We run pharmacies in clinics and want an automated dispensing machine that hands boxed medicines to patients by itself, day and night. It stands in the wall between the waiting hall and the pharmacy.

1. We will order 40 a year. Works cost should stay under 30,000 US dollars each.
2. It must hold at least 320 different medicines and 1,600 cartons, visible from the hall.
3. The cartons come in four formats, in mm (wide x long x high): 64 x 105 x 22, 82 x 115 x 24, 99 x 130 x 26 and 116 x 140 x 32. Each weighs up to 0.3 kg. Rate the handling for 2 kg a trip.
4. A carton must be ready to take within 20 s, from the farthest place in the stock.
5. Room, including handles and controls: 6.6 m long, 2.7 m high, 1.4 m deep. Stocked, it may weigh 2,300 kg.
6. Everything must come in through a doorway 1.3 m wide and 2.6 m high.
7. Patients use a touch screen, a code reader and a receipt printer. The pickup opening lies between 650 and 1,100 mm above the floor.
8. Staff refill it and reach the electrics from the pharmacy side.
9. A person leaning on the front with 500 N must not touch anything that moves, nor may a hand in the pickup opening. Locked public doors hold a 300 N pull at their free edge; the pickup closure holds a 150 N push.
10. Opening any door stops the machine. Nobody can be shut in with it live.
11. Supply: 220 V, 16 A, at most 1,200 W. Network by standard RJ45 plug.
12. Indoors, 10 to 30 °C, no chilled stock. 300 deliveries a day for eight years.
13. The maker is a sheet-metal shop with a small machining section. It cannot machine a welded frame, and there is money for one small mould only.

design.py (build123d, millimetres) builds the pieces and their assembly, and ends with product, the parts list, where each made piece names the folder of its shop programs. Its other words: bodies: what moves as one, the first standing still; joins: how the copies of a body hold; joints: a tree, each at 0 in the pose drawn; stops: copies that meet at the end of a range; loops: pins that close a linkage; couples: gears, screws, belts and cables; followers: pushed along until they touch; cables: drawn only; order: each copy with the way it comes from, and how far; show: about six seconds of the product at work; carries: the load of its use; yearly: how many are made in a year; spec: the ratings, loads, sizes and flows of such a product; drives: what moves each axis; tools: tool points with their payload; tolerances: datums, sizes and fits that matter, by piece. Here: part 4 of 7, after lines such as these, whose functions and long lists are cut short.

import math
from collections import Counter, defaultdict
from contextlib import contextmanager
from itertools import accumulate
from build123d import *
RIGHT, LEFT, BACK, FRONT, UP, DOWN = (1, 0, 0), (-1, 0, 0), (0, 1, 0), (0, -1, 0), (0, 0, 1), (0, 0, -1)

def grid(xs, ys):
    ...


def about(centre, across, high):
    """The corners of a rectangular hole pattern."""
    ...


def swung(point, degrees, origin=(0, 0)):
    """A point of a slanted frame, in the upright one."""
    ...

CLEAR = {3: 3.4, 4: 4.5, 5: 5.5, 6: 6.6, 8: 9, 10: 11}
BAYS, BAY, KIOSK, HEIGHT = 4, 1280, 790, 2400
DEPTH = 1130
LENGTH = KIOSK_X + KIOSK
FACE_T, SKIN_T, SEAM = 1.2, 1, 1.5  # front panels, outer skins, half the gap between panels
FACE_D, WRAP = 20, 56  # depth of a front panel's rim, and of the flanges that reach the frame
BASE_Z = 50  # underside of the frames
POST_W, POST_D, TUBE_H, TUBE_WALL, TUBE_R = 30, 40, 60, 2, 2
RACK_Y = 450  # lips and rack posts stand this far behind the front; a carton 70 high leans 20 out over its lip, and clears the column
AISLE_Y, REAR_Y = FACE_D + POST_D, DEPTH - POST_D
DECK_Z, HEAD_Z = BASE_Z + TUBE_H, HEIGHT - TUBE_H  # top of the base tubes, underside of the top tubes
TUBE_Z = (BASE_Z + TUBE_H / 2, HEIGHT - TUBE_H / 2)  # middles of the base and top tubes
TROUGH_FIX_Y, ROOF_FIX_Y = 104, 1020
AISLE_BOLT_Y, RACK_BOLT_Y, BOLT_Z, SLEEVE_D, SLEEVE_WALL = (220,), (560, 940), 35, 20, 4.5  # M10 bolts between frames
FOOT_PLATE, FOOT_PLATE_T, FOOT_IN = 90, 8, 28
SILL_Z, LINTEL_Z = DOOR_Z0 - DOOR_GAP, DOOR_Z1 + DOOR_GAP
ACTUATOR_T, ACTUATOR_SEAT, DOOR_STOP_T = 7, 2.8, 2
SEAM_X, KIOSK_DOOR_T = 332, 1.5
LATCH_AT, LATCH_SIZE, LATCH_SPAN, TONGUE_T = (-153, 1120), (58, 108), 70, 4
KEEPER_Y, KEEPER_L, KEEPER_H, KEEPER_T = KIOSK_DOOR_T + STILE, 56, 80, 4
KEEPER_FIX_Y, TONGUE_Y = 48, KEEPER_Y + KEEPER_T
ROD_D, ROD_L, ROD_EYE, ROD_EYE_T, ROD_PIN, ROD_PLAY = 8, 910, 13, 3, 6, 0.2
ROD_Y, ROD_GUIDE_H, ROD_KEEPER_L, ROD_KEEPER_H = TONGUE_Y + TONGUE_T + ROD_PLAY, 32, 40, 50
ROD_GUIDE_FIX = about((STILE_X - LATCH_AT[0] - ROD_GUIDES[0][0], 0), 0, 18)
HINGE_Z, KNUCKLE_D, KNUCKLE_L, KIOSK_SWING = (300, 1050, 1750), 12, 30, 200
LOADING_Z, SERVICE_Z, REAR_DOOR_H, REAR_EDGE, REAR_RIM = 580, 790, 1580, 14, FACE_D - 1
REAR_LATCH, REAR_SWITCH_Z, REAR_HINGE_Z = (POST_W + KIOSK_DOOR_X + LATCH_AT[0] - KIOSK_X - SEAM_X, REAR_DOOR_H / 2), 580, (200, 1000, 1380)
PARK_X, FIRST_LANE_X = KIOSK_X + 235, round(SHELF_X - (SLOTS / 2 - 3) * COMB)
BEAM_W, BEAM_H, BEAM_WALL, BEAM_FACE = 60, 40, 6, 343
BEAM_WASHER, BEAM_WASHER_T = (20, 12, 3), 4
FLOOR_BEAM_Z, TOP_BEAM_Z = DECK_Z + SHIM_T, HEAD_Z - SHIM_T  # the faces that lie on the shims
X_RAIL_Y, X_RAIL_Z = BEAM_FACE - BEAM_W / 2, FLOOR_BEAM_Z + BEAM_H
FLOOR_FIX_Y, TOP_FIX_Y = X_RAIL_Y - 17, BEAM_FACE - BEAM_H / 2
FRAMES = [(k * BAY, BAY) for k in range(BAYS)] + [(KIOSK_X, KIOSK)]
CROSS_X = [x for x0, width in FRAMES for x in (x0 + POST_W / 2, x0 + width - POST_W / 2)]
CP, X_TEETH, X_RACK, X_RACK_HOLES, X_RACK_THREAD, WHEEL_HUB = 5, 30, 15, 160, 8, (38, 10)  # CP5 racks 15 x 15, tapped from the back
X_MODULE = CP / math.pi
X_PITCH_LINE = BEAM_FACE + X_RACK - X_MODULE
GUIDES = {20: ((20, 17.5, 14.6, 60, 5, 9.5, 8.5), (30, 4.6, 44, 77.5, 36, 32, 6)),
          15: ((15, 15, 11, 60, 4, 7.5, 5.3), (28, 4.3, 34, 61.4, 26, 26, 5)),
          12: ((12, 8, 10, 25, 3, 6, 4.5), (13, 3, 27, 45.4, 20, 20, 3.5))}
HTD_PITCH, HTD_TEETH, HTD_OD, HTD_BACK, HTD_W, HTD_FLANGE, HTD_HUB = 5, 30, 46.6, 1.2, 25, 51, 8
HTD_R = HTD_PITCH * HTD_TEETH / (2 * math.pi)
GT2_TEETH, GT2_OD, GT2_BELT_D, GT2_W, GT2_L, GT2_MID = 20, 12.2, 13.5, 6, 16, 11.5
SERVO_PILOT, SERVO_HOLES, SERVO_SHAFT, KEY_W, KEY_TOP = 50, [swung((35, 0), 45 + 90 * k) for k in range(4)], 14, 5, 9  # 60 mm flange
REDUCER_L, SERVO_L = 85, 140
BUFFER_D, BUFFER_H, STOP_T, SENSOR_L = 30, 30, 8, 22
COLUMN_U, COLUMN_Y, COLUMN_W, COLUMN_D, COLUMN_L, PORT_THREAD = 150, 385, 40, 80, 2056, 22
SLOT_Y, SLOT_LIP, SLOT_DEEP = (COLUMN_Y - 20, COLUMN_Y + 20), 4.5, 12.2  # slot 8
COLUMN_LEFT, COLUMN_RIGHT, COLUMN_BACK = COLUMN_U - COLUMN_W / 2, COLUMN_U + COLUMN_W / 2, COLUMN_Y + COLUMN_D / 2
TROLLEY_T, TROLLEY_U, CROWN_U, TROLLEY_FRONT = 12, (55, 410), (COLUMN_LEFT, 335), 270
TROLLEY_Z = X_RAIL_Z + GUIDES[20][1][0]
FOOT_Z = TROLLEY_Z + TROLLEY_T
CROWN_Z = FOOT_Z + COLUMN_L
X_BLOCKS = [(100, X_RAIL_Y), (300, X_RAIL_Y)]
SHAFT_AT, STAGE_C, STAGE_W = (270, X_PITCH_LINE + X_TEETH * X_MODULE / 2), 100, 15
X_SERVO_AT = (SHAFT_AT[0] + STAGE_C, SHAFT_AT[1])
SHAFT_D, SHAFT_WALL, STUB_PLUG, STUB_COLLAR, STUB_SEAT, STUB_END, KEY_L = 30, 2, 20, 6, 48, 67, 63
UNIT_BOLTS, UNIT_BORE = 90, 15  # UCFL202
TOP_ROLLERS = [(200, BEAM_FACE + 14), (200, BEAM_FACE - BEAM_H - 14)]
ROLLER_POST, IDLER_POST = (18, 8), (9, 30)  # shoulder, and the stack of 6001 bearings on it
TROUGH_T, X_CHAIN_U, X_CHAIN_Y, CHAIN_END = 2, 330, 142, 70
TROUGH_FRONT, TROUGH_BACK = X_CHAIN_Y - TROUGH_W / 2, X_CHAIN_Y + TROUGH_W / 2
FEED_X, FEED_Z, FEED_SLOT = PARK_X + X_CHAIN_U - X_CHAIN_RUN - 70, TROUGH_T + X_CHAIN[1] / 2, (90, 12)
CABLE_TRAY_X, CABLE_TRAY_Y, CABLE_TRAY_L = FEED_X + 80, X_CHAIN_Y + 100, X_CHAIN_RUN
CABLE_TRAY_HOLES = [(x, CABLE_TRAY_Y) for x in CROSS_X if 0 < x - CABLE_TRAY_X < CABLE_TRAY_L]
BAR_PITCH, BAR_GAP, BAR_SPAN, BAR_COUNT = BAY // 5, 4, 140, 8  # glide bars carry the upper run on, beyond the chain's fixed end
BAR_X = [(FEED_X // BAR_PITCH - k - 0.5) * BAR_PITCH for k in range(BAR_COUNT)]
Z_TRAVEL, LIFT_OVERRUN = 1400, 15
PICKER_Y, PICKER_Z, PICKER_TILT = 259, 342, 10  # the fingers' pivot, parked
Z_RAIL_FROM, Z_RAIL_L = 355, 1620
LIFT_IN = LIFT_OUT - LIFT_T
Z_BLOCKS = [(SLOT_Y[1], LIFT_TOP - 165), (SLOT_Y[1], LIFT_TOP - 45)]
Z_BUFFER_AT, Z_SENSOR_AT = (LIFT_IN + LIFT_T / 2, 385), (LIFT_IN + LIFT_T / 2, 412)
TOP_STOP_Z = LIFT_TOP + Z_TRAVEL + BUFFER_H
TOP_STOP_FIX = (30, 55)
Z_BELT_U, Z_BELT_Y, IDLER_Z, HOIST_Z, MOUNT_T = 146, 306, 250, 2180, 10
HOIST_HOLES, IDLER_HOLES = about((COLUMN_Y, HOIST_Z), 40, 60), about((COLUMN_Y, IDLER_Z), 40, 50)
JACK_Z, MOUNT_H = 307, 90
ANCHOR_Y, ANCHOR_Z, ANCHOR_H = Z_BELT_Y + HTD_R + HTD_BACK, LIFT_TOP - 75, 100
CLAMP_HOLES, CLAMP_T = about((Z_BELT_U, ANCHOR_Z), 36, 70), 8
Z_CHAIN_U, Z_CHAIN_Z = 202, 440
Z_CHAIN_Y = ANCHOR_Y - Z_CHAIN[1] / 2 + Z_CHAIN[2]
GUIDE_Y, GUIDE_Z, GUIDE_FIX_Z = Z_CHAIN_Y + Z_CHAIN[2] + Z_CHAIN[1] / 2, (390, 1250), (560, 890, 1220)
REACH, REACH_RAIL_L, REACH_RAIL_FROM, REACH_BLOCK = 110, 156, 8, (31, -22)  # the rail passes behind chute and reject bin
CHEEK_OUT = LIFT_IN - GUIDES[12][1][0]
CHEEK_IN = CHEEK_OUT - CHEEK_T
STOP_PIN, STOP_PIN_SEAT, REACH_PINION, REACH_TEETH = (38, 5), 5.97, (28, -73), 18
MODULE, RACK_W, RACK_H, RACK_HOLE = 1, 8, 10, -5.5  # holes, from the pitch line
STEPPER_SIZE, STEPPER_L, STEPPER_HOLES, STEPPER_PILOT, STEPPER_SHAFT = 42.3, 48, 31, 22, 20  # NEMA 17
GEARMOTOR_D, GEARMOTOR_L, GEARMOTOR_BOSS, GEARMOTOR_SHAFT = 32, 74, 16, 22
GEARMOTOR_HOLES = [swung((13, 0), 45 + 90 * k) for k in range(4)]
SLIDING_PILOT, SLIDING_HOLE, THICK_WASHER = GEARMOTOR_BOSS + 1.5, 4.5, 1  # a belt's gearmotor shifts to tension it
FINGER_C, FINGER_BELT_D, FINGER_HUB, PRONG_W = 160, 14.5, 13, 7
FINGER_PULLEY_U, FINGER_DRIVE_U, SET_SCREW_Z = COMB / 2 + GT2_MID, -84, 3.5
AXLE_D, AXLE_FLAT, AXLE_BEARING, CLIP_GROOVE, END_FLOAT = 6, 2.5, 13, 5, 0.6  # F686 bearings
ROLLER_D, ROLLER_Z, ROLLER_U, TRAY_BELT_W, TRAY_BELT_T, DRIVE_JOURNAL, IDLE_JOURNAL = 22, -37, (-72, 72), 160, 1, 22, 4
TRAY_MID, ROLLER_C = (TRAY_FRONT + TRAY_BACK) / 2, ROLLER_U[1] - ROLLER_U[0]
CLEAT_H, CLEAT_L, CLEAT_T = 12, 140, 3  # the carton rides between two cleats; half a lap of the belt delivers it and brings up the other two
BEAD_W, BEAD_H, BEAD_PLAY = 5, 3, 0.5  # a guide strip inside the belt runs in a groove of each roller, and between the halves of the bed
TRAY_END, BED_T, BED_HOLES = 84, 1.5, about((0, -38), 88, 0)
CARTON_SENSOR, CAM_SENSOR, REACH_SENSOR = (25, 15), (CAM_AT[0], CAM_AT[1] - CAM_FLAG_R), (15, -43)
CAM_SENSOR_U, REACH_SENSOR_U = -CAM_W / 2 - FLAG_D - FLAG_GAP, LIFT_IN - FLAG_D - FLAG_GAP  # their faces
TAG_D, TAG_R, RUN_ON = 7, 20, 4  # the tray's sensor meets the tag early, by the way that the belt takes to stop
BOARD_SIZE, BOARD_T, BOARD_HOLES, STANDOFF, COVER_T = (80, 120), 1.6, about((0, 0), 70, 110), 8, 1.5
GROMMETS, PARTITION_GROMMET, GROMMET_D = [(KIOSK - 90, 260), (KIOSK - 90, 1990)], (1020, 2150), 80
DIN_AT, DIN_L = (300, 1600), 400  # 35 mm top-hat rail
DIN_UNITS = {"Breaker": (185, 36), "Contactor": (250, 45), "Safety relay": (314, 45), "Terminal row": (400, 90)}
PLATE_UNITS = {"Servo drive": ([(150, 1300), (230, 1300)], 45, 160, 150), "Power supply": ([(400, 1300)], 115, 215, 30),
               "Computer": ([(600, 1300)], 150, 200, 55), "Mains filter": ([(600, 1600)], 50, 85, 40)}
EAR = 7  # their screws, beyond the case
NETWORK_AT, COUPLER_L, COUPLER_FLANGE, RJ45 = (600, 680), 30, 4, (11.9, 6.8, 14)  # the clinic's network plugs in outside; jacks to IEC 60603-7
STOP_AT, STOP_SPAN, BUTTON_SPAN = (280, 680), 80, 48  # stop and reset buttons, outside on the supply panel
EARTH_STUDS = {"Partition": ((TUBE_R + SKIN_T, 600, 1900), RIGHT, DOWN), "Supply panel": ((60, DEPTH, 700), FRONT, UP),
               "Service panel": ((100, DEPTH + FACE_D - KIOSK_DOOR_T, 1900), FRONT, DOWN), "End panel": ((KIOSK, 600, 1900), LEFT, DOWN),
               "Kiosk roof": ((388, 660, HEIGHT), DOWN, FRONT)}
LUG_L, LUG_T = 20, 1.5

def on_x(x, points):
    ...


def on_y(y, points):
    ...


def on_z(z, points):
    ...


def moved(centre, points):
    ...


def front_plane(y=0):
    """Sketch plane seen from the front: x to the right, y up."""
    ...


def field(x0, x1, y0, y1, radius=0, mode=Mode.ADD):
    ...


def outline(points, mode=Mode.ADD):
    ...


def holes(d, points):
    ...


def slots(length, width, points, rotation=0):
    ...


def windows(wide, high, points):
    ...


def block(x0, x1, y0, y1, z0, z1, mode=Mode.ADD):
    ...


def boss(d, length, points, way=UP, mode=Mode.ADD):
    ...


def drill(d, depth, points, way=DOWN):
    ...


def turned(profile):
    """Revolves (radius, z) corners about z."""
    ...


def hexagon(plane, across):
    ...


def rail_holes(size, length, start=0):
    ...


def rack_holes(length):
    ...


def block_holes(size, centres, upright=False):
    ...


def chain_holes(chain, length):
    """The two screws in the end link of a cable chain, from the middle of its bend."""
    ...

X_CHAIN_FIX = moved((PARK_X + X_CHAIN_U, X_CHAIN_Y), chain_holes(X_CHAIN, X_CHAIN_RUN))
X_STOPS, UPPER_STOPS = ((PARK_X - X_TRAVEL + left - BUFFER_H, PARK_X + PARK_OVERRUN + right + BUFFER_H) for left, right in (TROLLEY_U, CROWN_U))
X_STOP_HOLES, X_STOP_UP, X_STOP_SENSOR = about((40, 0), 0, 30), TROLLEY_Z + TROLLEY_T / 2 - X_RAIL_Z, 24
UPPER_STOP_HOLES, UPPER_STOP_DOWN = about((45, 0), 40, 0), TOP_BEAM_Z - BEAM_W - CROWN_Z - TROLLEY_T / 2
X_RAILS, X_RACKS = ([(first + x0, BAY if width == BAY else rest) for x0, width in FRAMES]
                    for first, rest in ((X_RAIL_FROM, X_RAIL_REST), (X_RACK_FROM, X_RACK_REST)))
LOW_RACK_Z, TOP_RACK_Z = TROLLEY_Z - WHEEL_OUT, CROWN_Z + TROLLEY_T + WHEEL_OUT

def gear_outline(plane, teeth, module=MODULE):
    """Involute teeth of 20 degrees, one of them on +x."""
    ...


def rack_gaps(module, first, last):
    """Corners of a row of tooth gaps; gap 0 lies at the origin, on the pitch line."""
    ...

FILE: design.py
def make_latch_handle():
    """Its spindle ends in a square for the tongue; a nose in the case limits it to a quarter turn."""
    with BuildPart() as handle:
        with BuildSketch(front_plane(-12.1)):
            SlotOverall(84, 24, rotation=90)
        extrude(amount=8)
        drill(14, 2, [(0, -20.1, 28)], BACK)
        boss(10, TONGUE_Y + 13, [(0, -13, 0)], BACK)
        block(-8, 0, 10, 16, -1.5, 1.5)
        block(-3, 3, TONGUE_Y, TONGUE_Y + TONGUE_T - 0.2, -3, 3)
        drill(4, 12, [(0, TONGUE_Y + TONGUE_T, 0)], FRONT)
    return handle.part


def make_latch_tongue(pins=()):
    """Reaches behind the keeper; that of the kiosk door has an ear for each rod."""
    with BuildPart() as tongue:
        with BuildSketch(front_plane(TONGUE_Y + TONGUE_T)):
            SlotCenterPoint((-13, 0), (0, 0), 19)
            if pins:
                SlotCenterPoint((0, 0), pins[0], ROD_EYE)
                holes(4, pins)
            windows(6, 6, [(0, 0)])
        extrude(amount=TONGUE_T)
    return tongue.part


def make_latch_rod():
    """Along z from its flat eye; the tapered tip draws the door in."""
    with BuildPart() as rod:
        boss(ROD_D, ROD_L - 8, [(0, ROD_D / 2, 8)])
        chamfer(rod.faces().sort_by(Axis.Z)[-1].edges(), 3)
        boss(ROD_EYE, ROD_EYE_T, [(0, 0, 0)], BACK)
        block(-3.5, 3.5, 0.2, ROD_EYE_T, 0, 16)
        drill(ROD_PIN + 0.1, ROD_EYE_T, [(0, 0, 0)], BACK)
    return rod.part


def make_rod_screw():
    """The shoulder seats on z = 0."""
    shoulder = ROD_EYE_T + 2 * ROD_PLAY
    with BuildPart() as screw:
        turned([(0, 0.2 - TONGUE_T), (2, 0.2 - TONGUE_T), (2, 0), (ROD_PIN / 2, 0), (ROD_PIN / 2, shoulder), (5, shoulder), (5, shoulder + 3), (0, shoulder + 3)])
        extrude(hexagon(Plane.XY.offset(shoulder + 3), 3), amount=-2.5, mode=Mode.SUBTRACT)
    return screw.part


def make_rod_guide():
    """Its foot seats on y = 0; the rod passes along z, with room to lean."""
    middle = ROD_Y + ROD_D / 2 - KEEPER_Y
    with BuildPart() as guide:
        with BuildSketch():
            field(ROD_GUIDE_FIX[0][0] - 7, 0, 0, 3)
            field(-8.5, 8.5, 0, middle + 7.5, 2)
            slots(ROD_D + 3, ROD_D + ROD_PLAY, [(0, middle)])
        extrude(amount=ROD_GUIDE_H / 2, both=True)
        drill(CLEAR[5], 3, on_y(0, ROD_GUIDE_FIX), BACK)
    return guide.part


def make_knuckle():
    """Half of a weld-on hinge, with a flat toward -x."""
    with BuildPart() as knuckle:
        with BuildSketch():
            Circle(KNUCKLE_D / 2 - 0.5)
            field(-KNUCKLE_D / 2, 0, 0.5, 7)
            holes(6.1, [(0, 0)])
        extrude(amount=-KNUCKLE_L)
    return knuckle.part


def make_hinge_pin():
    with BuildPart() as pin:
        turned([(0, -KNUCKLE_L), (3.05, -KNUCKLE_L), (3.05, -1), (3, 0), (3, KNUCKLE_L + 0.2), (5, KNUCKLE_L + 0.2), (4, KNUCKLE_L + 3), (0, KNUCKLE_L + 3)])
    return pin.part


def rail_section(plane, size, play=0):
    wide, high, waist = GUIDES[size][0][:3]
    half = [(wide / 2, 0), (wide / 2, 0.35 * high), (waist / 2, 0.5 * high), (waist / 2, 0.62 * high), (wide / 2, 0.77 * high), (wide / 2, high + play)]
    with BuildSketch(plane) as section:
        outline([(y + play, z) for y, z in half] + [(-y - play, z) for y, z in half[::-1]])
    return section.sketch


def make_guide_rail(size, length):
    _, high, _, _, screw, head, sink = GUIDES[size][0]
    with BuildPart() as rail:
        extrude(rail_section(Plane.YZ, size), amount=length)
        tops = [(x, 0, high) for x in rail_holes(size, length)]
        drill(CLEAR[screw], high, tops)
        drill(head, sink, tops)
    return rail.part


def make_guide_block(size):
    top, gap, wide, long, _, _, deep = GUIDES[size][1]
    with BuildPart() as carriage:
        block(-0.34 * long, 0.34 * long, -wide / 2, wide / 2, gap, top)
        block(-long / 2, long / 2, 0.5 - wide / 2, wide / 2 - 0.5, gap, top - 1)  # end caps and wipers
        extrude(rail_section(Plane.YZ, size, 0.04), amount=long, both=True, mode=Mode.SUBTRACT)
        drill(GUIDES[size][0][4], deep, on_z(top, block_holes(size, [(0, 0)])))
    return carriage.part


def toothed(plane, d, teeth, mouth, bottom, deep):
    groove = [(d / 2 + 0.2, -mouth / 2), (d / 2 + 0.2, mouth / 2), (d / 2 - deep, bottom / 2), (d / 2 - deep, -bottom / 2)]
    with BuildSketch(plane) as wheel:
        Circle(d / 2)
        with PolarLocations(0, teeth):
            outline(groove, Mode.SUBTRACT)
    return wheel.sketch


def keyed_bore(length):
    drill(SERVO_SHAFT, length, [(0, 0, 0)], UP)
    block(0, KEY_TOP + 0.3, -KEY_W / 2, KEY_W / 2, 0, length, Mode.SUBTRACT)
    drill(4, 20, [(0, 0, HTD_HUB / 2 + 1)], RIGHT)

def make_htd_pulley(belt):
    """Hub from z = 0; keyway and set screw on +x."""
    rim_t = 1.5
    top = HTD_HUB + belt + 2 + 2 * rim_t
    with BuildPart() as pulley:
        boss(33, HTD_HUB, [(0, 0, 0)])
        extrude(toothed(Plane.XY.offset(HTD_HUB + rim_t), HTD_OD, HTD_TEETH, 3.6, 1.8, 2.2), amount=belt + 2)
        boss(HTD_FLANGE, rim_t, [(0, 0, HTD_HUB), (0, 0, top - rim_t)])
        keyed_bore(top)
    return pulley.part


def make_htd_idler():
    with BuildPart() as idler:
        extrude(toothed(Plane.XY.offset(1.5), HTD_OD, HTD_TEETH, 3.6, 1.8, 2.2), amount=HTD_W + 2)
        boss(HTD_FLANGE, 1.5, [(0, 0, 0), (0, 0, HTD_W + 3.5)])
        Hole(12)
        drill(27.98, 8, [(0, 0, 8), (0, 0, HTD_W + 5)])
    return idler.part


def make_gt2_pulley(hub):
    with BuildPart() as pulley:
        boss(hub, GT2_MID - 3.5, [(0, 0, 0)])
        extrude(toothed(Plane.XY.offset(GT2_MID - 3.5), GT2_OD, GT2_TEETH, 1.4, 0.6, 0.75), amount=7)
        boss(hub, 1, [(0, 0, GT2_L - 1)])
        Hole(AXLE_D / 2)
        drill(3, 10, [(0, 0, SET_SCREW_Z)], RIGHT)
    return pulley.part


def make_nose_idler():
    """Its two rows of balls run on a sleeve, which is clamped between the blades; they are left off"""
    with BuildPart() as idler:
        extrude(toothed(Plane.XY, GT2_OD, GT2_TEETH, 1.4, 0.6, 0.75), amount=PRONG_W / 2 - 0.3, both=True)
        Hole(2.54)
    return idler.part


def make_belt(centres, inner, outer, wide):
    """A loop from the origin along x; its teeth are left off"""
    with BuildPart() as belt:
        with BuildSketch():
            with Locations((centres / 2, 0)):
                SlotCenterToCenter(centres, outer)
                SlotCenterToCenter(centres, inner, mode=Mode.SUBTRACT)
        extrude(amount=wide / 2, both=True)
    return belt.part


def make_tray_belt():
    """Four welded cleats, every other one with a steel tag in its end. The guide strip's taper and notches are left off"""
    r = ROLLER_D / 2 + TRAY_BELT_T
    cleat = [(CLEAT_T / 2, r - TRAY_BELT_T / 2), (CLEAT_T / 4, r + CLEAT_H), (-CLEAT_T / 4, r + CLEAT_H), (-CLEAT_T / 2, r - TRAY_BELT_T / 2)]
    with BuildPart() as belt:
        add(make_belt(ROLLER_C, ROLLER_D, 2 * r, TRAY_BELT_W))
        add(make_belt(ROLLER_C, ROLLER_D - 2 * BEAD_H, ROLLER_D + TRAY_BELT_T, BEAD_W))
        with BuildSketch():
            for x, turn in grid((0, ROLLER_C), (0, 180)):
                outline([swung(p, turn, (x, 0)) for p in cleat])
        extrude(amount=CLEAT_L / 2, both=True)
        boss(TAG_D, 2, on_z(-CLEAT_L / 2, [(0, TAG_R), (ROLLER_C, -TAG_R)]))
    return belt.part


BELT_LAND = HTD_BACK + HTD_R - HTD_OD / 2


def make_travel_rack(length):
    """Teeth toward +y, pitch line on y = 0; each end lies in the middle of a gap, so that lengths butt in pitch."""
    back, root = X_MODULE - X_RACK, -1.25 * X_MODULE
    with BuildPart() as bar:
        with BuildSketch():
            outline([(0, back), (0, root), *rack_gaps(X_MODULE, 0, length // CP)[2:-2], (length, root), (length, back)])
        extrude(amount=X_RACK / 2, both=True)
        drill(5, X_RACK_THREAD, [(x, back, 0) for x in rack_holes(length)], BACK)
    return bar.part


def make_travel_wheel():
    """Hub from z = 0; keyway and set screw on +x."""
    with BuildPart() as wheel:
        boss(*WHEEL_HUB, [(0, 0, 0)])
        extrude(gear_outline(Plane.XY.offset(WHEEL_HUB[1]), X_TEETH, X_MODULE), amount=X_RACK)
        keyed_bore(WHEEL_HUB[1] + X_RACK)
    return wheel.part


def make_belt_clamp():
    with BuildPart() as clamp:
        block(-24, 24, -CLAMP_T, 0, -45, 45)
        block(-HTD_W / 2 - 0.5, HTD_W / 2 + 0.5, -BELT_LAND, 0, -45, 45, Mode.SUBTRACT)
        drill(CLEAR[5], CLAMP_T, on_y(0, moved((-Z_BELT_U, -ANCHOR_Z), CLAMP_HOLES)), FRONT)
    return clamp.part


def make_key():
    with BuildPart() as key:
        with BuildSketch(Plane.YZ.offset(KEY_TOP - KEY_W)):
            with Locations((0, STUB_END / 2)):
                SlotOverall(KEY_L, KEY_W, rotation=90)
        extrude(amount=KEY_W)
    return key.part


def make_reducer():
    with BuildPart() as reducer:
        block(-30, 30, -30, 30, -14, 0)
        block(-30, 30, -30, 30, -REDUCER_L, -58)
        chamfer(reducer.edges().filter_by(Axis.Z), 2)
        boss(58, REDUCER_L, [(0, 0, 0)], DOWN)
        boss(SERVO_PILOT, 3, [(0, 0, 0)])
        drill(SERVO_SHAFT + 0.08, 30, [(0, 0, 3)])
        drill(20, 5.2, [(0, 0, -14.9)])
        drill(5, 10, on_z(0, SERVO_HOLES))
    return reducer.part


def make_servo(length):
    """Behind its reducer; power and encoder sockets on +y."""
    end = -REDUCER_L - length
    with BuildPart() as motor:
        block(-30, 30, -30, 30, end + 22, -REDUCER_L)
        chamfer(motor.edges().filter_by(Axis.Z), 7)
        boss(54, 22, [(0, 0, end)])
        block(-10, 10, 25, 44, end + 36, end + 58)
        block(-8, 8, 22, 44, end + 3, end + 19)
    return motor.part


def make_servo_shaft():
    with BuildPart() as shaft:
        r = SERVO_SHAFT / 2
        turned([(0, -26), (r, -26), (r, -20), (9.5, -20), (9.5, -15), (r, -15), (r, 34), (r - 1, 35), (0, 35)])
        block(0, KEY_TOP, -KEY_W / 2, KEY_W / 2, 8, 33)
    return shaft.part


def make_stepper():
    with BuildPart() as motor:
        block(-STEPPER_SIZE / 2, STEPPER_SIZE / 2, -STEPPER_SIZE / 2, STEPPER_SIZE / 2, -STEPPER_L, 0)
        chamfer(motor.edges().filter_by(Axis.Z), 4.5)
        boss(STEPPER_PILOT, 2, [(0, 0, 0)])
        drill(5.08, 20, [(0, 0, 2)])
        drill(9, 3.2, [(0, 0, -7.9)])
        drill(3, 4.5, on_z(0, about((0, 0), STEPPER_HOLES, STEPPER_HOLES)))
    return motor.part


def make_gearmotor():
    with BuildPart() as motor:
        r = GEARMOTOR_D / 2
        turned([(0, 2), (GEARMOTOR_BOSS / 2, 2), (GEARMOTOR_BOSS / 2, 0), (r, 0), (r, -27), (r - 1, -27), (r - 1, 2 - GEARMOTOR_L), (r - 3, -GEARMOTOR_L), (0, -GEARMOTOR_L)])
        drill(AXLE_D + 0.08, 20, [(0, 0, 2)])
        drill(9, 3.2, [(0, 0, -7.9)])
        drill(3, 5.5, on_z(0, GEARMOTOR_HOLES))
    return motor.part


def make_d_shaft(d, length):
    """A small motor's shaft, with its flat on +x."""
    with BuildPart() as shaft:
        turned([(0, -17), (d / 2, -17), (d / 2, -11), (4, -11), (4, -8), (d / 2, -8), (d / 2, length - 0.4), (d / 2 - 0.4, length), (0, length)])
        block(d / 2 - 0.5, d, -d, d, 4, length, Mode.SUBTRACT)
    return shaft.part


def make_bearing_unit():
    with BuildPart() as housing:
        with BuildSketch():
            outline([(-52, -9), (-12, -27), (12, -27), (52, -9), (52, 9), (12, 27), (-12, 27), (-52, 9)])
            with Locations(*about((0, 0), UNIT_BOLTS, 0)):
                Circle(11.5)
            holes(12, about((0, 0), UNIT_BOLTS, 0))
        extrude(amount=12)
        boss(60, 25.5, [(0, 0, 0)])
        Hole(14.15)
        drill(33, 8.2, [(0, 0, 19.1)])
    return housing.part


def make_bearing_insert():
    with BuildPart() as ring:
        turned([(UNIT_BORE / 2, 2.3), (14.1, 2.3), (14.1, 11), (16, 11), (16, 19), (14.1, 19), (14.1, 33.3), (UNIT_BORE / 2, 33.3)])
        drill(4, 20, [(0, 0, 29.5)], RIGHT)
    return ring.part


def make_buffer():
    with BuildPart() as buffer:
        turned([(0, -10), (4, -10), (4, 0), (BUFFER_D / 2, 0), (BUFFER_D / 2, BUFFER_H - 3), (BUFFER_D / 2 - 3, BUFFER_H), (0, BUFFER_H)])
    return buffer.part


def make_sensor():
    """A threaded barrel that looks along +z from the origin."""
    with BuildPart() as sensor:
        turned([(0, 0), (4, 0), (4, 4 - SENSOR_L), (2.5, -SENSOR_L), (0, -SENSOR_L)])
    return sensor.part


def make_chain(chain, run, moving):
    """A cable chain about the middle of its bend. The lying run and the bend with its driven end are two rigid pieces"""
    wide, high, radius, pitch = chain
    with BuildPart() as links:
        for wall, side, mode in ((0, 0, Mode.ADD), (3, 5, Mode.SUBTRACT)):
            half = high / 2 - wall
            with BuildSketch(Plane.XZ):
                Circle(radius + half)
                Circle(radius - half, mode=Mode.SUBTRACT)
                field(-2 * radius, 0, -2 * radius, 2 * radius, mode=Mode.SUBTRACT)
                field(-run, 0, -radius - half, half - radius)
                field(-CHAIN_END, 0, radius - half, radius + half)
            extrude(amount=wide / 2 - side, both=True, mode=mode)
        with BuildSketch(Plane.XZ):  # openings between the crossbars, and over the end links' screws
            with Locations(*[(-x, -radius) for x in range(pitch // 2, run - pitch, pitch)], (-pitch / 2, radius)):
                Rectangle(pitch / 2, high + 2)
            with PolarLocations(radius, 3, -20, 135):
                Rectangle(high + 4, pitch / 3)
            with Locations((12 - run, high / 2 - radius), (12 - CHAIN_END, radius + high / 2)):
                Rectangle(26, high)
        extrude(amount=wide / 2 - 5, both=True, mode=Mode.SUBTRACT)
        drill(CLEAR[4], high / 2, on_z(-radius, chain_holes(chain, run)) + on_z(radius, chain_holes(chain, CHAIN_END)))
        split(bisect_by=Plane.XY.offset(high / 2 - radius + (0.6 if moving else 0.1)), keep=Keep.TOP if moving else Keep.BOTTOM)
    return links.part


def make_din_rail():
    with BuildPart() as rail:
        half = [(13.5, 0), (13.5, 6.5), (17.5, 6.5), (17.5, 7.5), (12.5, 7.5), (12.5, 1)]
        with BuildSketch(Plane.YZ):
            outline(half + [(-y, z) for y, z in half[::-1]])
        extrude(amount=DIN_L / 2, both=True)
        drill(CLEAR[4], 1, on_z(1, about((0, 0), DIN_L - 20, 0)))
    return rail.part


def make_din_unit(name):
    wide = DIN_UNITS[name][1]
    half = [(17.5, 7.5), (17.5, 6.5), (16.7, 6.5), (16.7, 4), (17.6, 3), (42, 3), (42, 50), (22, 50), (22, 72)]
    with BuildPart() as unit:
        with BuildSketch(Plane.YZ):
            outline(half + [(-y, z) for y, z in half[::-1]])
        extrude(amount=wide / 2, both=True)
        drill(6, 5, on_z(50, about((0, 0), wide / 2, 64)))  # terminal screws
    return unit.part


def make_plate_unit(name):
    """A case with two fixing ears and a ribbed face."""
    _, wide, high, deep = PLATE_UNITS[name]
    with BuildPart() as unit:
        block(-wide / 2, wide / 2, -high / 2, high / 2, 0, deep)
        block(-wide / 2, wide / 2, -high / 2 - 2 * EAR, high / 2 + 2 * EAR, 0, 2)
        drill(CLEAR[4], 2, on_z(2, about((0, 0), 0, high + 2 * EAR)))
        with Locations((0, 0, deep)), GridLocations(10, 1, wide // 10 - 1, 1):
            Box(4, high / 2, 6, mode=Mode.SUBTRACT)
    return unit.part


def make_stop_box(buttons):
    half = buttons * BUTTON_SPAN / 2 + 5
    with BuildPart() as box:
        block(-half, half, -34, 34, 0, 53)
        fillet(box.edges().filter_by(Axis.Z), 6)
        block(-10, 10, -46, 46, 0, 3)
        drill(CLEAR[4], 3, on_z(3, about((0, 0), 0, STOP_SPAN)))
    return box.part


def make_stop_head():
    with BuildPart() as head:
        turned([(0, 53), (14, 53), (14, 73), (20, 75), (20, 86), (12, 92), (0, 92)])
    return head.part


def make_reset_button():
    with BuildPart() as button:
        turned([(0, 53), (14, 53), (14, 63), (11, 63), (11, 61), (0, 61)])
    return button.part


def make_key_switch():
    with BuildPart() as switch:
        turned([(0, 53), (14, 53), (14, 63), (9, 65), (9, 72), (0, 72)])
        block(-1, 1, -4, 4, 64, 72, Mode.SUBTRACT)
    return switch.part


def make_check_camera():
    with BuildPart() as camera:
        block(-27, 27, -8, 8, 0, 3)
        block(-16, 16, -16, 16, 0, 40)
        boss(18, 30, [(0, 0, 24)], (0, -math.cos(math.radians(15)), math.sin(math.radians(15))))
        drill(CLEAR[3], 3, on_z(3, about((0, 0), 44, 0)))
    return camera.part


def make_gland():
    with BuildPart() as gland:
        turned([(0, -9), (10, -9), (10, 0), (11, 0), (11, 20), (8, 26), (0, 26)])
        extrude(hexagon(Plane.XY, 24), amount=6)
        Hole(5)
    return gland.part


def make_network_coupler():
    """Its flange seats on z = 0; each end is an RJ45 jack."""
    wide, high, deep = RJ45
    with BuildPart() as coupler:
        turned([(0, -COUPLER_L), (10, -COUPLER_L), (10, 0), (13, 0), (13, COUPLER_FLANGE), (0, COUPLER_FLANGE)])
        for z in (-COUPLER_L, COUPLER_FLANGE - deep):
            block(-wide / 2, wide / 2, -high / 2, high / 2, z, z + deep, Mode.SUBTRACT)
            block(-2, 2, 0, 6.5, z, z + deep, Mode.SUBTRACT)  # for the plug's latch
    return coupler.part


# ---------------------------------------------------------------- fitting: where each copy goes, in the order of work

PLACES, BODIES, FASTENERS, KNUCKLES = defaultdict(list), {"cabinet": []}, {}, {}
JOINS, JOINTS, STOPS, LOOPS, COUPLES, DRIVES, ORDER = [], [], [], [], [], [], []
BENCH = {"frame": Location(), "body": "cabinet", "steps": ORDER}
STANDARDS = {"Cap": "ISO4762 M", "Button": "ISO7380 M", "Set": "ISO4026 M", "Tapping": "TAPPING "}


def at(point, z=UP, x=None):
    return Plane(point, x_dir=x, z_dir=z).location


def step(point, way, distance):
    return tuple(Vector(point) + Vector(way) * distance)


def reverse(way):
    return tuple(-Vector(way))


def world_point(point):
    return [round(v, 4) for v in (BENCH["frame"] * Pos(*point)).position]


def world_way(way):
    return [round(v, 6) for v in (BENCH["frame"] * Pos(*way)).position - BENCH["frame"].position]


@contextmanager
def working(frame=Location(), **changes):
    """Places count from this frame, and copies ride on this body, until the block ends."""
    before = dict(BENCH)
    BENCH.update(changes, frame=before["frame"] * frame)
    yield
    BENCH.update(before)


def entry(way, travel):
    if isinstance(way, list):
        return {"path": [world_way(move) for move in way]}
    if isinstance(way, str):
        return {"in_place": way}
    return {"from": world_way(way), "travel": travel} if way else {}


@contextmanager
def aside(name, way=None, travel=0, **words):
    """What is put within the block is built on the bench, and then brought in as one."""
    steps = []
    with working(steps=steps):
        yield
    BENCH["steps"] += [{"group": name, "steps": steps}, {"put": ["@" + name], **entry(way, travel), **words}]


def put(piece, places, way=None, travel=0, join=None, to=(), body=None, together=False, **words):
    """Fits one copy or a list of them, coming from a way; returns their names."""
    names = []
    for place in places if isinstance(places, list) else [places]:
        PLACES[piece].append(BENCH["frame"] * place)
        names.append(f"{piece}-{len(PLACES[piece])}")
    BODIES.setdefault(body or BENCH["body"], []).extend(names)
    JOINS.extend([name, other, join] for name in names for other in ([to] if isinstance(to, str) else to))
    if together:
        BENCH["steps"][-1]["put"] += names
    else:
        BENCH["steps"].append({"put": list(names), **entry(way, travel), **words})
    return names if isinstance(places, list) else names[0]


def screws(kind, d, length, points, way, reached_from=None, through=0):
    name = f"{kind} screw {STANDARDS[kind].split(' ')[1]}{d}x{length}"
    FASTENERS[name] = {"bought": f"{STANDARDS[kind]}{d}x{length}"}
    return put(name, [at(p, way) for p in points], [step((0, 0, 0), way, length + 3), reached_from] if reached_from else way, length + 3 + through)


def tappers(points, way, reached_from=None):
    return screws("Tapping", 4.8, 13, points, way, reached_from)


def washered(washer, thick, kind, d, length, points, way, reached_from=None, through=0):
    put(washer, [at(p, way) for p in points], [step((0, 0, 0), way, 5), reached_from] if reached_from else way, 10 + through)
    screws(kind, d, length, [step(p, way, thick) for p in points], way, reached_from, through)


def clinch_nuts(d, points, way, sheet):
    put(f"Clinch nut M{d}", [at(p, way) for p in points], way, 8, "press", sheet)


def fit_earth_stud(sheet, t=SKIN_T):
    point, inward, toward = EARTH_STUDS[sheet]
    screws("Button", 4, 8, [step(point, inward, -t)], reverse(inward))
    put("Earth lug", at(point, inward, toward), inward, 12)
    put("Nut M4", at(step(point, inward, LUG_T), inward), inward, 12)


def fit_sensor(seat, way, proud, nut_side, coming_from=None, piece="Sensor"):
    """Its face stands proud of the plate's face that its lock nut seats on."""
    put(piece, at(step(seat, way, proud), way), coming_from or reverse(way), 25 if coming_from else 20)
    put("Sensor nut", at(seat, nut_side), nut_side, 20)


def fit_door_magnet(point):
    put("Door magnet", at(point, BACK, UP), BACK, 10)
    tappers([step(point, BACK, ACTUATOR_SEAT)], BACK)


def joint(name, kind, point, axis, span=None, **words):
    JOINTS.append({"name": name, "type": kind, "on": BENCH["body"], "moves": name, "at": world_point(point), "axis": world_way(axis),
                   **({"range": list(span)} if span else {}), **words})
    return name


def stop(name, value, *between):
    STOPS.append({"joint": name, "at": value, "between": list(between)})


def couple(follows, drive, between, **words):
    COUPLES.append({"follows": follows, "drive": drive, "between": between, **words})


def drive(name, by, rated, peak, speed, brake=False):
    DRIVES.append({"joint": name, "by": list(by), "rated": rated, "peak": peak, "speed": speed, "brake": brake})


def from_behind(width):
    """The frame of a rear door, in which its posts stand as the front ones do."""
    return Pos(width, DEPTH + FACE_D, LOADING_Z if width == BAY else SERVICE_Z) * Rot(0, 0, 180)


def rear_hinges(width):
    return [(width - REAR_EDGE + KNUCKLE_D / 2, FACE_D - KNUCKLE_D / 2, z) for z in REAR_HINGE_Z]


def weld_frame(x0, width):
    bay = width == BAY
    low, high = TUBE_Z
    front_y, rack_y, rear_y = FACE_D + POST_D / 2, RACK_Y + POST_D / 2, REAR_Y + POST_D / 2
    over = Rot(0, 180, 0)

    def side(x, way, rails=((), ())):
        front = put("Front post", Pos(x, front_y), way, 50, "weld", rails[0])
        aisle = put("Aisle tube", [Pos(x, 0, low), Pos(x, 0, high) * over], BACK, 50, "weld", front)
        rack = put("Rack post" if bay else "Rear post", Pos(x, rack_y), BACK, 50, "weld", aisle)
        cross = put("Rack tube", [Pos(x, 0, low), Pos(x, 0, high) * over], BACK, 50, "weld", rack)
        rear = put("Rear post", Pos(x, rear_y), BACK, 50, "weld", [*cross, *rails[1]])
        if 0 < x0 + x - POST_W < LENGTH - 2 * POST_W:
            for tubes, ys in ((aisle, AISLE_BOLT_Y), (cross, RACK_BOLT_Y)):
                for member, z in zip(tubes, (BASE_Z + BOLT_Z, HEIGHT - BOLT_Z)):
                    put("Bolt sleeve", [at((x, y, z), RIGHT) for y in ys], way or LEFT, 40, "weld", member)
        return front, rack, rear, aisle[0], cross[0], aisle

    left = side(POST_W / 2, None)
    tube = "Bay tube" if bay else "Kiosk tube"
    rails = [put(tube, [Pos(0, y, z) for z in (low, high)], RIGHT, 50, "weld", post) for y, post in ((front_y, left[0]), (rear_y, left[2]))]
    if bay:
        beams = [Pos(0, front_y, SILL_Z - FACE_T - TUBE_H / 2), Pos(BAY, front_y, LINTEL_Z + FACE_T + TUBE_H / 2) * over]
        rails[0] += put("Door beam", beams, RIGHT, 50, "weld", left[0])
    else:
        put("Kiosk post", Pos(SEAM_X - FACE_T - POST_W / 2, front_y), FRONT, 60, "weld", rails[0])
        put("Partition", Pos(TUBE_R, 0, 0), LEFT, 50, "weld", left[1:3])
    right = side(width - POST_W / 2, RIGHT, rails)
    corners = [(POST_W, AISLE_Y, rails[0][0], left[3]), (width - POST_W, AISLE_Y, rails[0][0], right[3]),
               (width - POST_W, REAR_Y, rails[1][0], right[4]), (POST_W, REAR_Y, rails[1][0], left[4])]
    places = [Pos(x, y, BASE_Z) * Rot(0, 0, 90 * k) for k, (x, y, *_) in enumerate(corners)]
    plates = [put("Foot plate", place, DOWN, 30, "weld", corner[2:]) for place, corner in zip(places, corners)]
    put("Bay floor" if bay else "Kiosk floor", Pos(0, 0, BASE_Z + FOOT_PLATE_T), UP, HEIGHT, "weld", plates)
    if not bay:
        KNUCKLES["front"] = put("Hinge knuckle", [Pos(KIOSK + KNUCKLE_D / 2, FACE_D, z) for z in HINGE_Z], RIGHT, 20, "weld", right[0])
    with working(from_behind(width)):
        KNUCKLES[x0] = put("Rear knuckle", [Pos(*p) * Rot(0, 0, -90) for p in rear_hinges(width)], FRONT, 20, "weld", left[2])
    for y, z, way in ((FLOOR_FIX_Y, DECK_Z, UP), (TOP_FIX_Y, HEAD_Z, DOWN)):
        for x, tubes in ((POST_W / 2, left[5]), (width - POST_W / 2, right[5])):
            put("Rivet nut", at((x, y, z), way), way, 20, "crimp", tubes[way == DOWN])
    put("Levelling foot", [place * Pos(FOOT_IN, FOOT_IN, -BASE_Z) for place in places], DOWN, 60)
    if not bay:
        fit_earth_stud("Partition")
        put("Grommet", at((TUBE_R, *PARTITION_GROMMET), RIGHT), RIGHT, 10, "snap", "Partition-1")


def fit_frames():
    for k, (x0, width) in enumerate(FRAMES):
        with working(Pos(x0, 0, 0)):
            with aside(f"frame {k + 1}", RIGHT if k else None, 100):
                weld_frame(x0, width)
            if k:
                bolts = grid(AISLE_BOLT_Y + RACK_BOLT_Y, (BASE_Z + BOLT_Z, HEIGHT - BOLT_Z))
                screws("Cap", 10, 70, on_x(POST_W, bolts), RIGHT)
                put("Nut M10", [at(p, LEFT) for p in on_x(-POST_W, bolts)], LEFT, 20)


def fit_rail(name, size, length, start, up, along, screw_length):
    _, high, _, _, d, _, sink = GUIDES[size][0]
    put(name, at(start, up, along), up, 30)
    screws("Cap", d, screw_length, [step(step(start, along, s), up, high - sink) for s in rail_holes(size, length)], up, step((0, 0, 0), up, sink))


def fit_end_stop(piece, fixings, high):
    put(piece, Pos(), UP, 60)
    screws("Cap", 6, 16, on_z(STOP_T, fixings), UP)
    put("Buffer", at((0, 0, high), LEFT), LEFT, 15)


def fit_beams():
    """Every length goes in through the front of its own frame. The beams are shimmed level, and tightened last, where rail and racks have drawn them."""
    put("Shim pack", [Pos(x, X_RAIL_Y, DECK_Z) for x in CROSS_X], UP, 10)
    for x0, width in FRAMES:
        put("Floor beam" if width == BAY else "Kiosk floor beam", Pos(x0, X_RAIL_Y, FLOOR_BEAM_Z + BEAM_H / 2), UP, 60)
    washered("Beam washer", BEAM_WASHER_T, "Cap", 6, 30, [(x, FLOOR_FIX_Y, FLOOR_BEAM_Z + BEAM_WALL) for x in CROSS_X], UP, through=BEAM_H)
    for x, length in X_RAILS:  # two rods clamped in the raceways line up each joint while its screws are tightened
        fit_rail("Travel rail" if length == BAY else "Short travel rail", 20, length, (x, X_RAIL_Y, X_RAIL_Z), UP, RIGHT, 16)
    for u, y in X_BLOCKS:
        put("Travel block", Pos(PARK_X + u, y, X_RAIL_Z), RIGHT, 480 - u, body="travel")
    put("Shim pack", [Pos(x, TOP_FIX_Y, TOP_BEAM_Z) for x in CROSS_X], DOWN, 10)
    for x0, width in FRAMES:
        put("Top beam" if width == BAY else "Kiosk top beam", Pos(x0, TOP_FIX_Y, TOP_BEAM_Z - BEAM_W / 2), DOWN, 80)
    washered("Beam washer", BEAM_WASHER_T, "Cap", 6, 30, [(x, TOP_FIX_Y, TOP_BEAM_Z - BEAM_WALL) for x in CROSS_X], DOWN, through=BEAM_W)
    for z, (x, length) in grid((LOW_RACK_Z, TOP_RACK_Z), X_RACKS):
        put("Travel rack" if length == BAY else "Short travel rack", Pos(x, X_PITCH_LINE, z), BACK, 20)
        screws("Cap", 5, 12, [(x + s, BEAM_FACE - BEAM_WALL, z) for s in rack_holes(length)], FRONT)
    for x, turn in zip(X_STOPS, (180, 0)):
        with working(Pos(x, X_RAIL_Y, X_RAIL_Z) * Rot(0, 0, turn)):
            fit_end_stop("End stop", X_STOP_HOLES, X_STOP_UP)
            fit_sensor((0, -X_STOP_SENSOR, X_STOP_UP), LEFT, 8, LEFT)
    for x, turn in zip(UPPER_STOPS, (180, 0)):
        with working(Pos(x, TOP_FIX_Y, TOP_BEAM_Z - BEAM_W) * Rot(180, 0, turn)):
            fit_end_stop("Upper end stop", UPPER_STOP_HOLES, UPPER_STOP_DOWN)


def fit_troughs():
    for k, (x0, width) in enumerate(FRAMES):
        with aside(f"trough {k + 1}", UP, 60):
            channel = put("Bay trough" if width == BAY else "Kiosk trough", Pos(x0, 0, DECK_Z))
            for x in BAR_X:
                if x0 < x < x0 + width:
                    put("Glide bar", Pos(x, X_CHAIN_Y, DECK_Z + TROUGH_T), UP, 60)
                    tappers(on_z(DECK_Z, about((x, X_CHAIN_Y), BAR_SPAN, 0)), DOWN)
            if x0 < FEED_X < x0 + width:
                clinch_nuts(4, on_z(DECK_Z, X_CHAIN_FIX), DOWN, channel)
                put("Slot grommet", at((FEED_X, TROUGH_BACK, DECK_Z + FEED_Z), FRONT, RIGHT), BACK, 10, "snap", channel)
    tappers([(x, TROUGH_FIX_Y, DECK_Z + TROUGH_T) for x in CROSS_X], UP)
    put("Cable tray", Pos(CABLE_TRAY_X, CABLE_TRAY_Y, DECK_Z), UP, 80)
    tappers(on_z(DECK_Z + SKIN_T, CABLE_TRAY_HOLES), UP)


Z_BEND = (Z_CHAIN_U, Z_CHAIN_Y, Z_CHAIN_Z)
COLUMN, PICKER = Pos(PARK_X, 0, 0), Pos(0, PICKER_Y, PICKER_Z) * Rot(PICKER_TILT, 0, 0)
DEGREES_A_MM = 360 / (HTD_PITCH * HTD_TEETH)


def fit_chain(name, chain, run, place, body, run_way, bend_way):
    _, high, radius, _ = chain
    with working(place):
        put(f"{name} chain run", Pos(), run_way)
        screws("Button", 4, 8, on_z(3 - radius - high / 2, chain_holes(chain, run)), UP)
        with working(body=body):
            put(f"{name} chain bend", Pos(), bend_way)
            screws("Button", 4, 8, on_z(3 + radius - high / 2, chain_holes(chain, CHAIN_END)), UP)


def fit_keyed_wheel(piece, point, way, keyway, coming_from):
    pulley = put(piece, at(point, way, keyway), coming_from, 80)
    screws("Set", 4, 6, [step(step(point, way, HTD_HUB / 2 + 1), keyway, KEY_TOP + 6)], keyway)
    return pulley


def fit_servo(name, point, way, across, keyway, body):
    reducer = put(f"{name} reducer", at(point, way, across), reverse(way), 50)
    put(f"{name} servo", at(point, way, across), together=True)
    return reducer, put(f"{name} output shaft", at(point, way, keyway), body=body, together=True)


def fit_bearing_unit(z, way):
    put("Bearing unit", at((*SHAFT_AT, z), way, RIGHT), UP, 130)
    put("Bearing insert", at((*SHAFT_AT, z), way, BACK), body="travel shaft", together=True)


def fit_ball_bearing(point, way, body, wheel=None):
    put("Bearing inner ring", at(point, way), way, 40)
    return put("Bearing outer ring", at(point, way), join="press", to=wheel or (), body=body, together=True)


def fit_travel_drive():
    ports, bolts = [(COLUMN_U, y) for y in SLOT_Y], about(SHAFT_AT, UNIT_BOLTS, 0)
    ends = ((TROLLEY_Z, DOWN), (CROWN_Z + TROLLEY_T, UP))
    shaft, motor = joint("travel shaft", "hinge", (*SHAFT_AT, FOOT_Z), UP), joint("travel motor", "hinge", (*X_SERVO_AT, FOOT_Z), UP)
    put("Lower trolley", Pos(0, 0, TROLLEY_Z), DOWN, 30)
    screws("Cap", 8, 30, on_z(TROLLEY_Z, ports), DOWN)
    fit_bearing_unit(FOOT_Z, UP)
    washered("Washer M10", 2, "Cap", 10, 25, on_z(FOOT_Z + 12, bolts), UP)
    with working(body=shaft), aside("synchronising shaft", UP, 130):
        tube = put("Shaft tube", Pos(*SHAFT_AT, TROLLEY_Z + STUB_SEAT + STUB_COLLAR))
        for z, way in ends:
            put("Shaft end", at((*SHAFT_AT, z), way, BACK), way, 30, "weld", tube)
    fit_bearing_unit(CROWN_Z, DOWN)
    put("Upper trolley", Pos(0, 0, CROWN_Z), UP, 100)
    screws("Cap", 8, 30, on_z(CROWN_Z + TROLLEY_T, ports), UP)
    washered("Washer M10", 2, "Cap", 10, 25, on_z(CROWN_Z - 12, bolts), DOWN)
    # The servo could give 750 N at peak; its drive is limited to what the short belt bears.
    drive("travel", fit_servo("Travel", (*X_SERVO_AT, FOOT_Z), DOWN, RIGHT, BACK, motor), 250, 500, 1000, brake=True)
    washered("Washer M5", 1, "Cap", 5, 20, on_z(TROLLEY_Z, moved(X_SERVO_AT, SERVO_HOLES)), DOWN)
    with working(body=motor):
        driver = fit_keyed_wheel("Stage pulley", (*X_SERVO_AT, TROLLEY_Z), DOWN, BACK, DOWN)
    with working(body=shaft):
        for z, way in ends:
            screws("Set", 4, 6, [step(step((*SHAFT_AT, z), way, -TROLLEY_T - 29.5), BACK, UNIT_BORE / 2 + 6)], BACK)
            put("Key", at((*SHAFT_AT, z), way, BACK), BACK, 10)
        driven = fit_keyed_wheel("Stage pulley", (*SHAFT_AT, TROLLEY_Z), DOWN, BACK, DOWN)
        wheels = [fit_keyed_wheel("Travel wheel", step((*SHAFT_AT, z), way, STUB_END), reverse(way), BACK, way) for z, way in ends]
    belt = put("Stage belt", Pos(*SHAFT_AT, TROLLEY_Z - HTD_HUB - 10), "wound")
    couple(shaft, "travel", [wheels[0], "Short travel rack-1"], ratio=360 / (CP * X_TEETH))
    couple(motor, shaft, [driver, driven], belt=belt)
    fit_top_roller(0)


def fit_top_roller(k):
    foot = (*TOP_ROLLERS[k], CROWN_Z + TROLLEY_T)
    name = joint(f"top roller {k + 1}", "hinge", foot, UP)
    with aside(name, (BACK, FRONT)[k], 50):
        put("Roller post", Pos(*foot))
        fit_ball_bearing(step(foot, UP, ROLLER_POST[0]), UP, name)
    put("Washer M8", Pos(*step(foot, UP, sum(ROLLER_POST))), UP, 5)
    screws("Cap", 8, 40, [step(foot, UP, sum(ROLLER_POST) + 1.6)], UP)


def fit_lift_guide():
    put("Column", Pos(COLUMN_U, COLUMN_Y, FOOT_Z))
    put("Nut strip", Pos(COLUMN_LEFT + SLOT_LIP, SLOT_Y[1], 0), UP, COLUMN_L)
    for y, z in sorted(IDLER_HOLES + grid(SLOT_Y, [JACK_Z]) + grid(SLOT_Y[:1], GUIDE_FIX_Z) + HOIST_HOLES, key=lambda p: p[1]):
        put("Slot nut", at((COLUMN_RIGHT - SLOT_LIP, y, z), RIGHT, UP), UP, CROWN_Z - z + 20)
    fit_rail("Lift rail", 15, Z_RAIL_L, (COLUMN_LEFT, SLOT_Y[1], Z_RAIL_FROM), LEFT, UP, 20)
    for y, z in Z_BLOCKS:
        put("Lift block", at((COLUMN_LEFT, y, z), LEFT, UP), UP, COLUMN_L, body="lift")
    put("Top stop", Pos(COLUMN_LEFT, COLUMN_BACK, TOP_STOP_Z) * Rot(0, 0, 180), LEFT, 30)
    screws("Cap", 4, 18, [(COLUMN_LEFT - STOP_T, SLOT_Y[1], TOP_STOP_Z + z) for z in TOP_STOP_FIX], LEFT)

def fit_lift_drive():
    outer = COLUMN_RIGHT + MOUNT_T
    for z, way, value in ((FOOT_Z, UP, -LIFT_OVERRUN), (TOP_STOP_Z, DOWN, Z_TRAVEL)):
        stop("lift", value, "Lift plate-1", put("Buffer", at((*Z_BUFFER_AT, z), way), way, 15))
        fit_sensor((*Z_SENSOR_AT, z), way, 6, way, way)
    put("Hoist plate", Pos(COLUMN_RIGHT, 0, 0), RIGHT, 30)
    screws("Cap", 6, 20, on_x(outer, HOIST_HOLES), RIGHT)
    hoist = joint("lift motor", "hinge", (outer, Z_BELT_Y, HOIST_Z), RIGHT)
    drive("lift", fit_servo("Lift", (outer, Z_BELT_Y, HOIST_Z), LEFT, BACK, FRONT, hoist), 250, 750, 800, brake=True)
    screws("Cap", 5, 16, on_x(COLUMN_RIGHT, moved((Z_BELT_Y, HOIST_Z), SERVO_HOLES)), LEFT)
    with working(body=hoist):
        fit_keyed_wheel("Lift pulley", (COLUMN_RIGHT - 1, Z_BELT_Y, HOIST_Z), LEFT, FRONT, LEFT)
    put("Idler plate", Pos(COLUMN_RIGHT, 0, 0), RIGHT, 30)
    screws("Cap", 6, 20, on_x(outer, IDLER_HOLES), RIGHT)
    put("Jack block", Pos(COLUMN_RIGHT, COLUMN_Y, JACK_Z), RIGHT, 30)
    screws("Cap", 6, 20, on_x(outer, grid(SLOT_Y, [JACK_Z])), RIGHT)
    screws("Cap", 5, 25, [(COLUMN_RIGHT + MOUNT_T / 2, COLUMN_Y, IDLER_Z + MOUNT_H / 2 + 25)], UP)
    foot = (COLUMN_RIGHT, Z_BELT_Y, IDLER_Z)
    name, seat = joint("lift idler", "hinge", foot, RIGHT), step(foot, LEFT, IDLER_POST[0])
    with aside(name, LEFT, 50):
        put("Idler post", at(foot, LEFT))
        fit_ball_bearing(seat, LEFT, name, "Lift idler-1")
        put("Idler spacer", at(step(seat, LEFT, 8), LEFT), LEFT, 40)
        put("Lift idler", at(seat, LEFT), LEFT, 40, body=name)
        fit_ball_bearing(step(seat, LEFT, 22), LEFT, name, "Lift idler-1")
    put("Washer M8", at(step(seat, LEFT, IDLER_POST[1]), LEFT), LEFT, 5)
    screws("Cap", 8, 50, [step(seat, LEFT, IDLER_POST[1] + 1.6)], LEFT)


def fit_small_motor(name, point, way, flat, body, coming_from=None, across=None):
    motor = put(name, at(point, way, across or flat), coming_from, 30)
    return motor, put(f"{name} shaft", at(point, way, flat), body=body, together=True)


def fit_gt2_pulley(piece, point, way, flat, coming_from, travel=25):
    pulley = put(piece, at(point, way, flat), coming_from, travel)
    return pulley, step(step(point, way, SET_SCREW_Z), flat, AXLE_FLAT + 4)


def fit_gt2_drive(belt, way, ends):
    """A 1:1 belt from a gearmotor; ends gives the driven and the driving body, each with its pulley's place."""
    pulleys = []
    for body, point in ends.items():
        with working(body=body):
            pulley, screw = fit_gt2_pulley("Small pulley", point, way, UP, way)
            screws("Set", 3, 4, [screw], UP)
            pulleys.append(pulley)
    (driven, start), (motor, end) = ends.items()
    loop = put(belt, at(step(start, way, GT2_MID), way, Vector(end) - Vector(start)), "wound")
    couple(motor, driven, pulleys[::-1], belt=loop)


def fit_axle_bearing(point, way, wall, body):
    """Flanged; point is the face that the flange seats on."""
    place = at(step(point, way, -1), way)
    put("Axle bearing outer ring", place, reverse(way), 10, "press", wall)
    return put("Axle bearing inner ring", place, body=body, together=True)


def fit_node(sheet, far_face, way, across):
    with working(at(far_face, way, across)):
        put("Standoff", [Pos(*p) for p in BOARD_HOLES], DOWN, 12, "press", sheet)
        put("Node board", Pos(0, 0, STANDOFF), UP, 20)
        screws("Button", 3, 6, on_z(STANDOFF + BOARD_T, BOARD_HOLES), UP)


def fit_slide():
    axis = (CHEEK_IN, *REACH_PINION)
    name = joint("reach pinion", "hinge", axis, RIGHT)
    with aside("slide cheek", LEFT, 40):
        cheek = put("Slide cheek", Pos(CHEEK_IN, 0, 0))
        pin = put("Stop pin", at((CHEEK_IN, *STOP_PIN), RIGHT), RIGHT, 15, "press", cheek)
        fit_sensor((CHEEK_IN, *REACH_SENSOR), RIGHT, REACH_SENSOR_U - CHEEK_IN, LEFT, piece="Inductive sensor")
        with aside("reach motor", LEFT, 30):
            drive("reach", fit_small_motor("Stepper", axis, RIGHT, UP, name), 35, 53, 200)
            gear = put("Reach pinion", at((LIFT_IN - 2 * RACK_W - 0.3, *REACH_PINION), RIGHT, UP), RIGHT, 20, body=name)
            with working(body=name):
                screws("Set", 3, 4, [step((LIFT_IN - 1.5 * RACK_W - 0.3, *REACH_PINION), UP, 6)], UP)
        screws("Button", 3, 12, on_x(CHEEK_OUT, about(REACH_PINION, STEPPER_HOLES, STEPPER_HOLES)), RIGHT)
    couple(name, "reach", [gear, "Reach rack-1"], ratio=360 / (math.pi * MODULE * REACH_TEETH))
    for value in (0, REACH):
        stop("reach", value, pin, "Lift plate-1")
    washered("Thick washer", THICK_WASHER, "Cap", 3, 12, on_x(CHEEK_IN, block_holes(12, [REACH_BLOCK])), LEFT)


def fit_bed(name, place):
    with working(place), aside(name, UP, 50):
        bed = put("Tray bed", Pos())
        clinch_nuts(3, on_y(BED_T, BED_HOLES), BACK, bed)
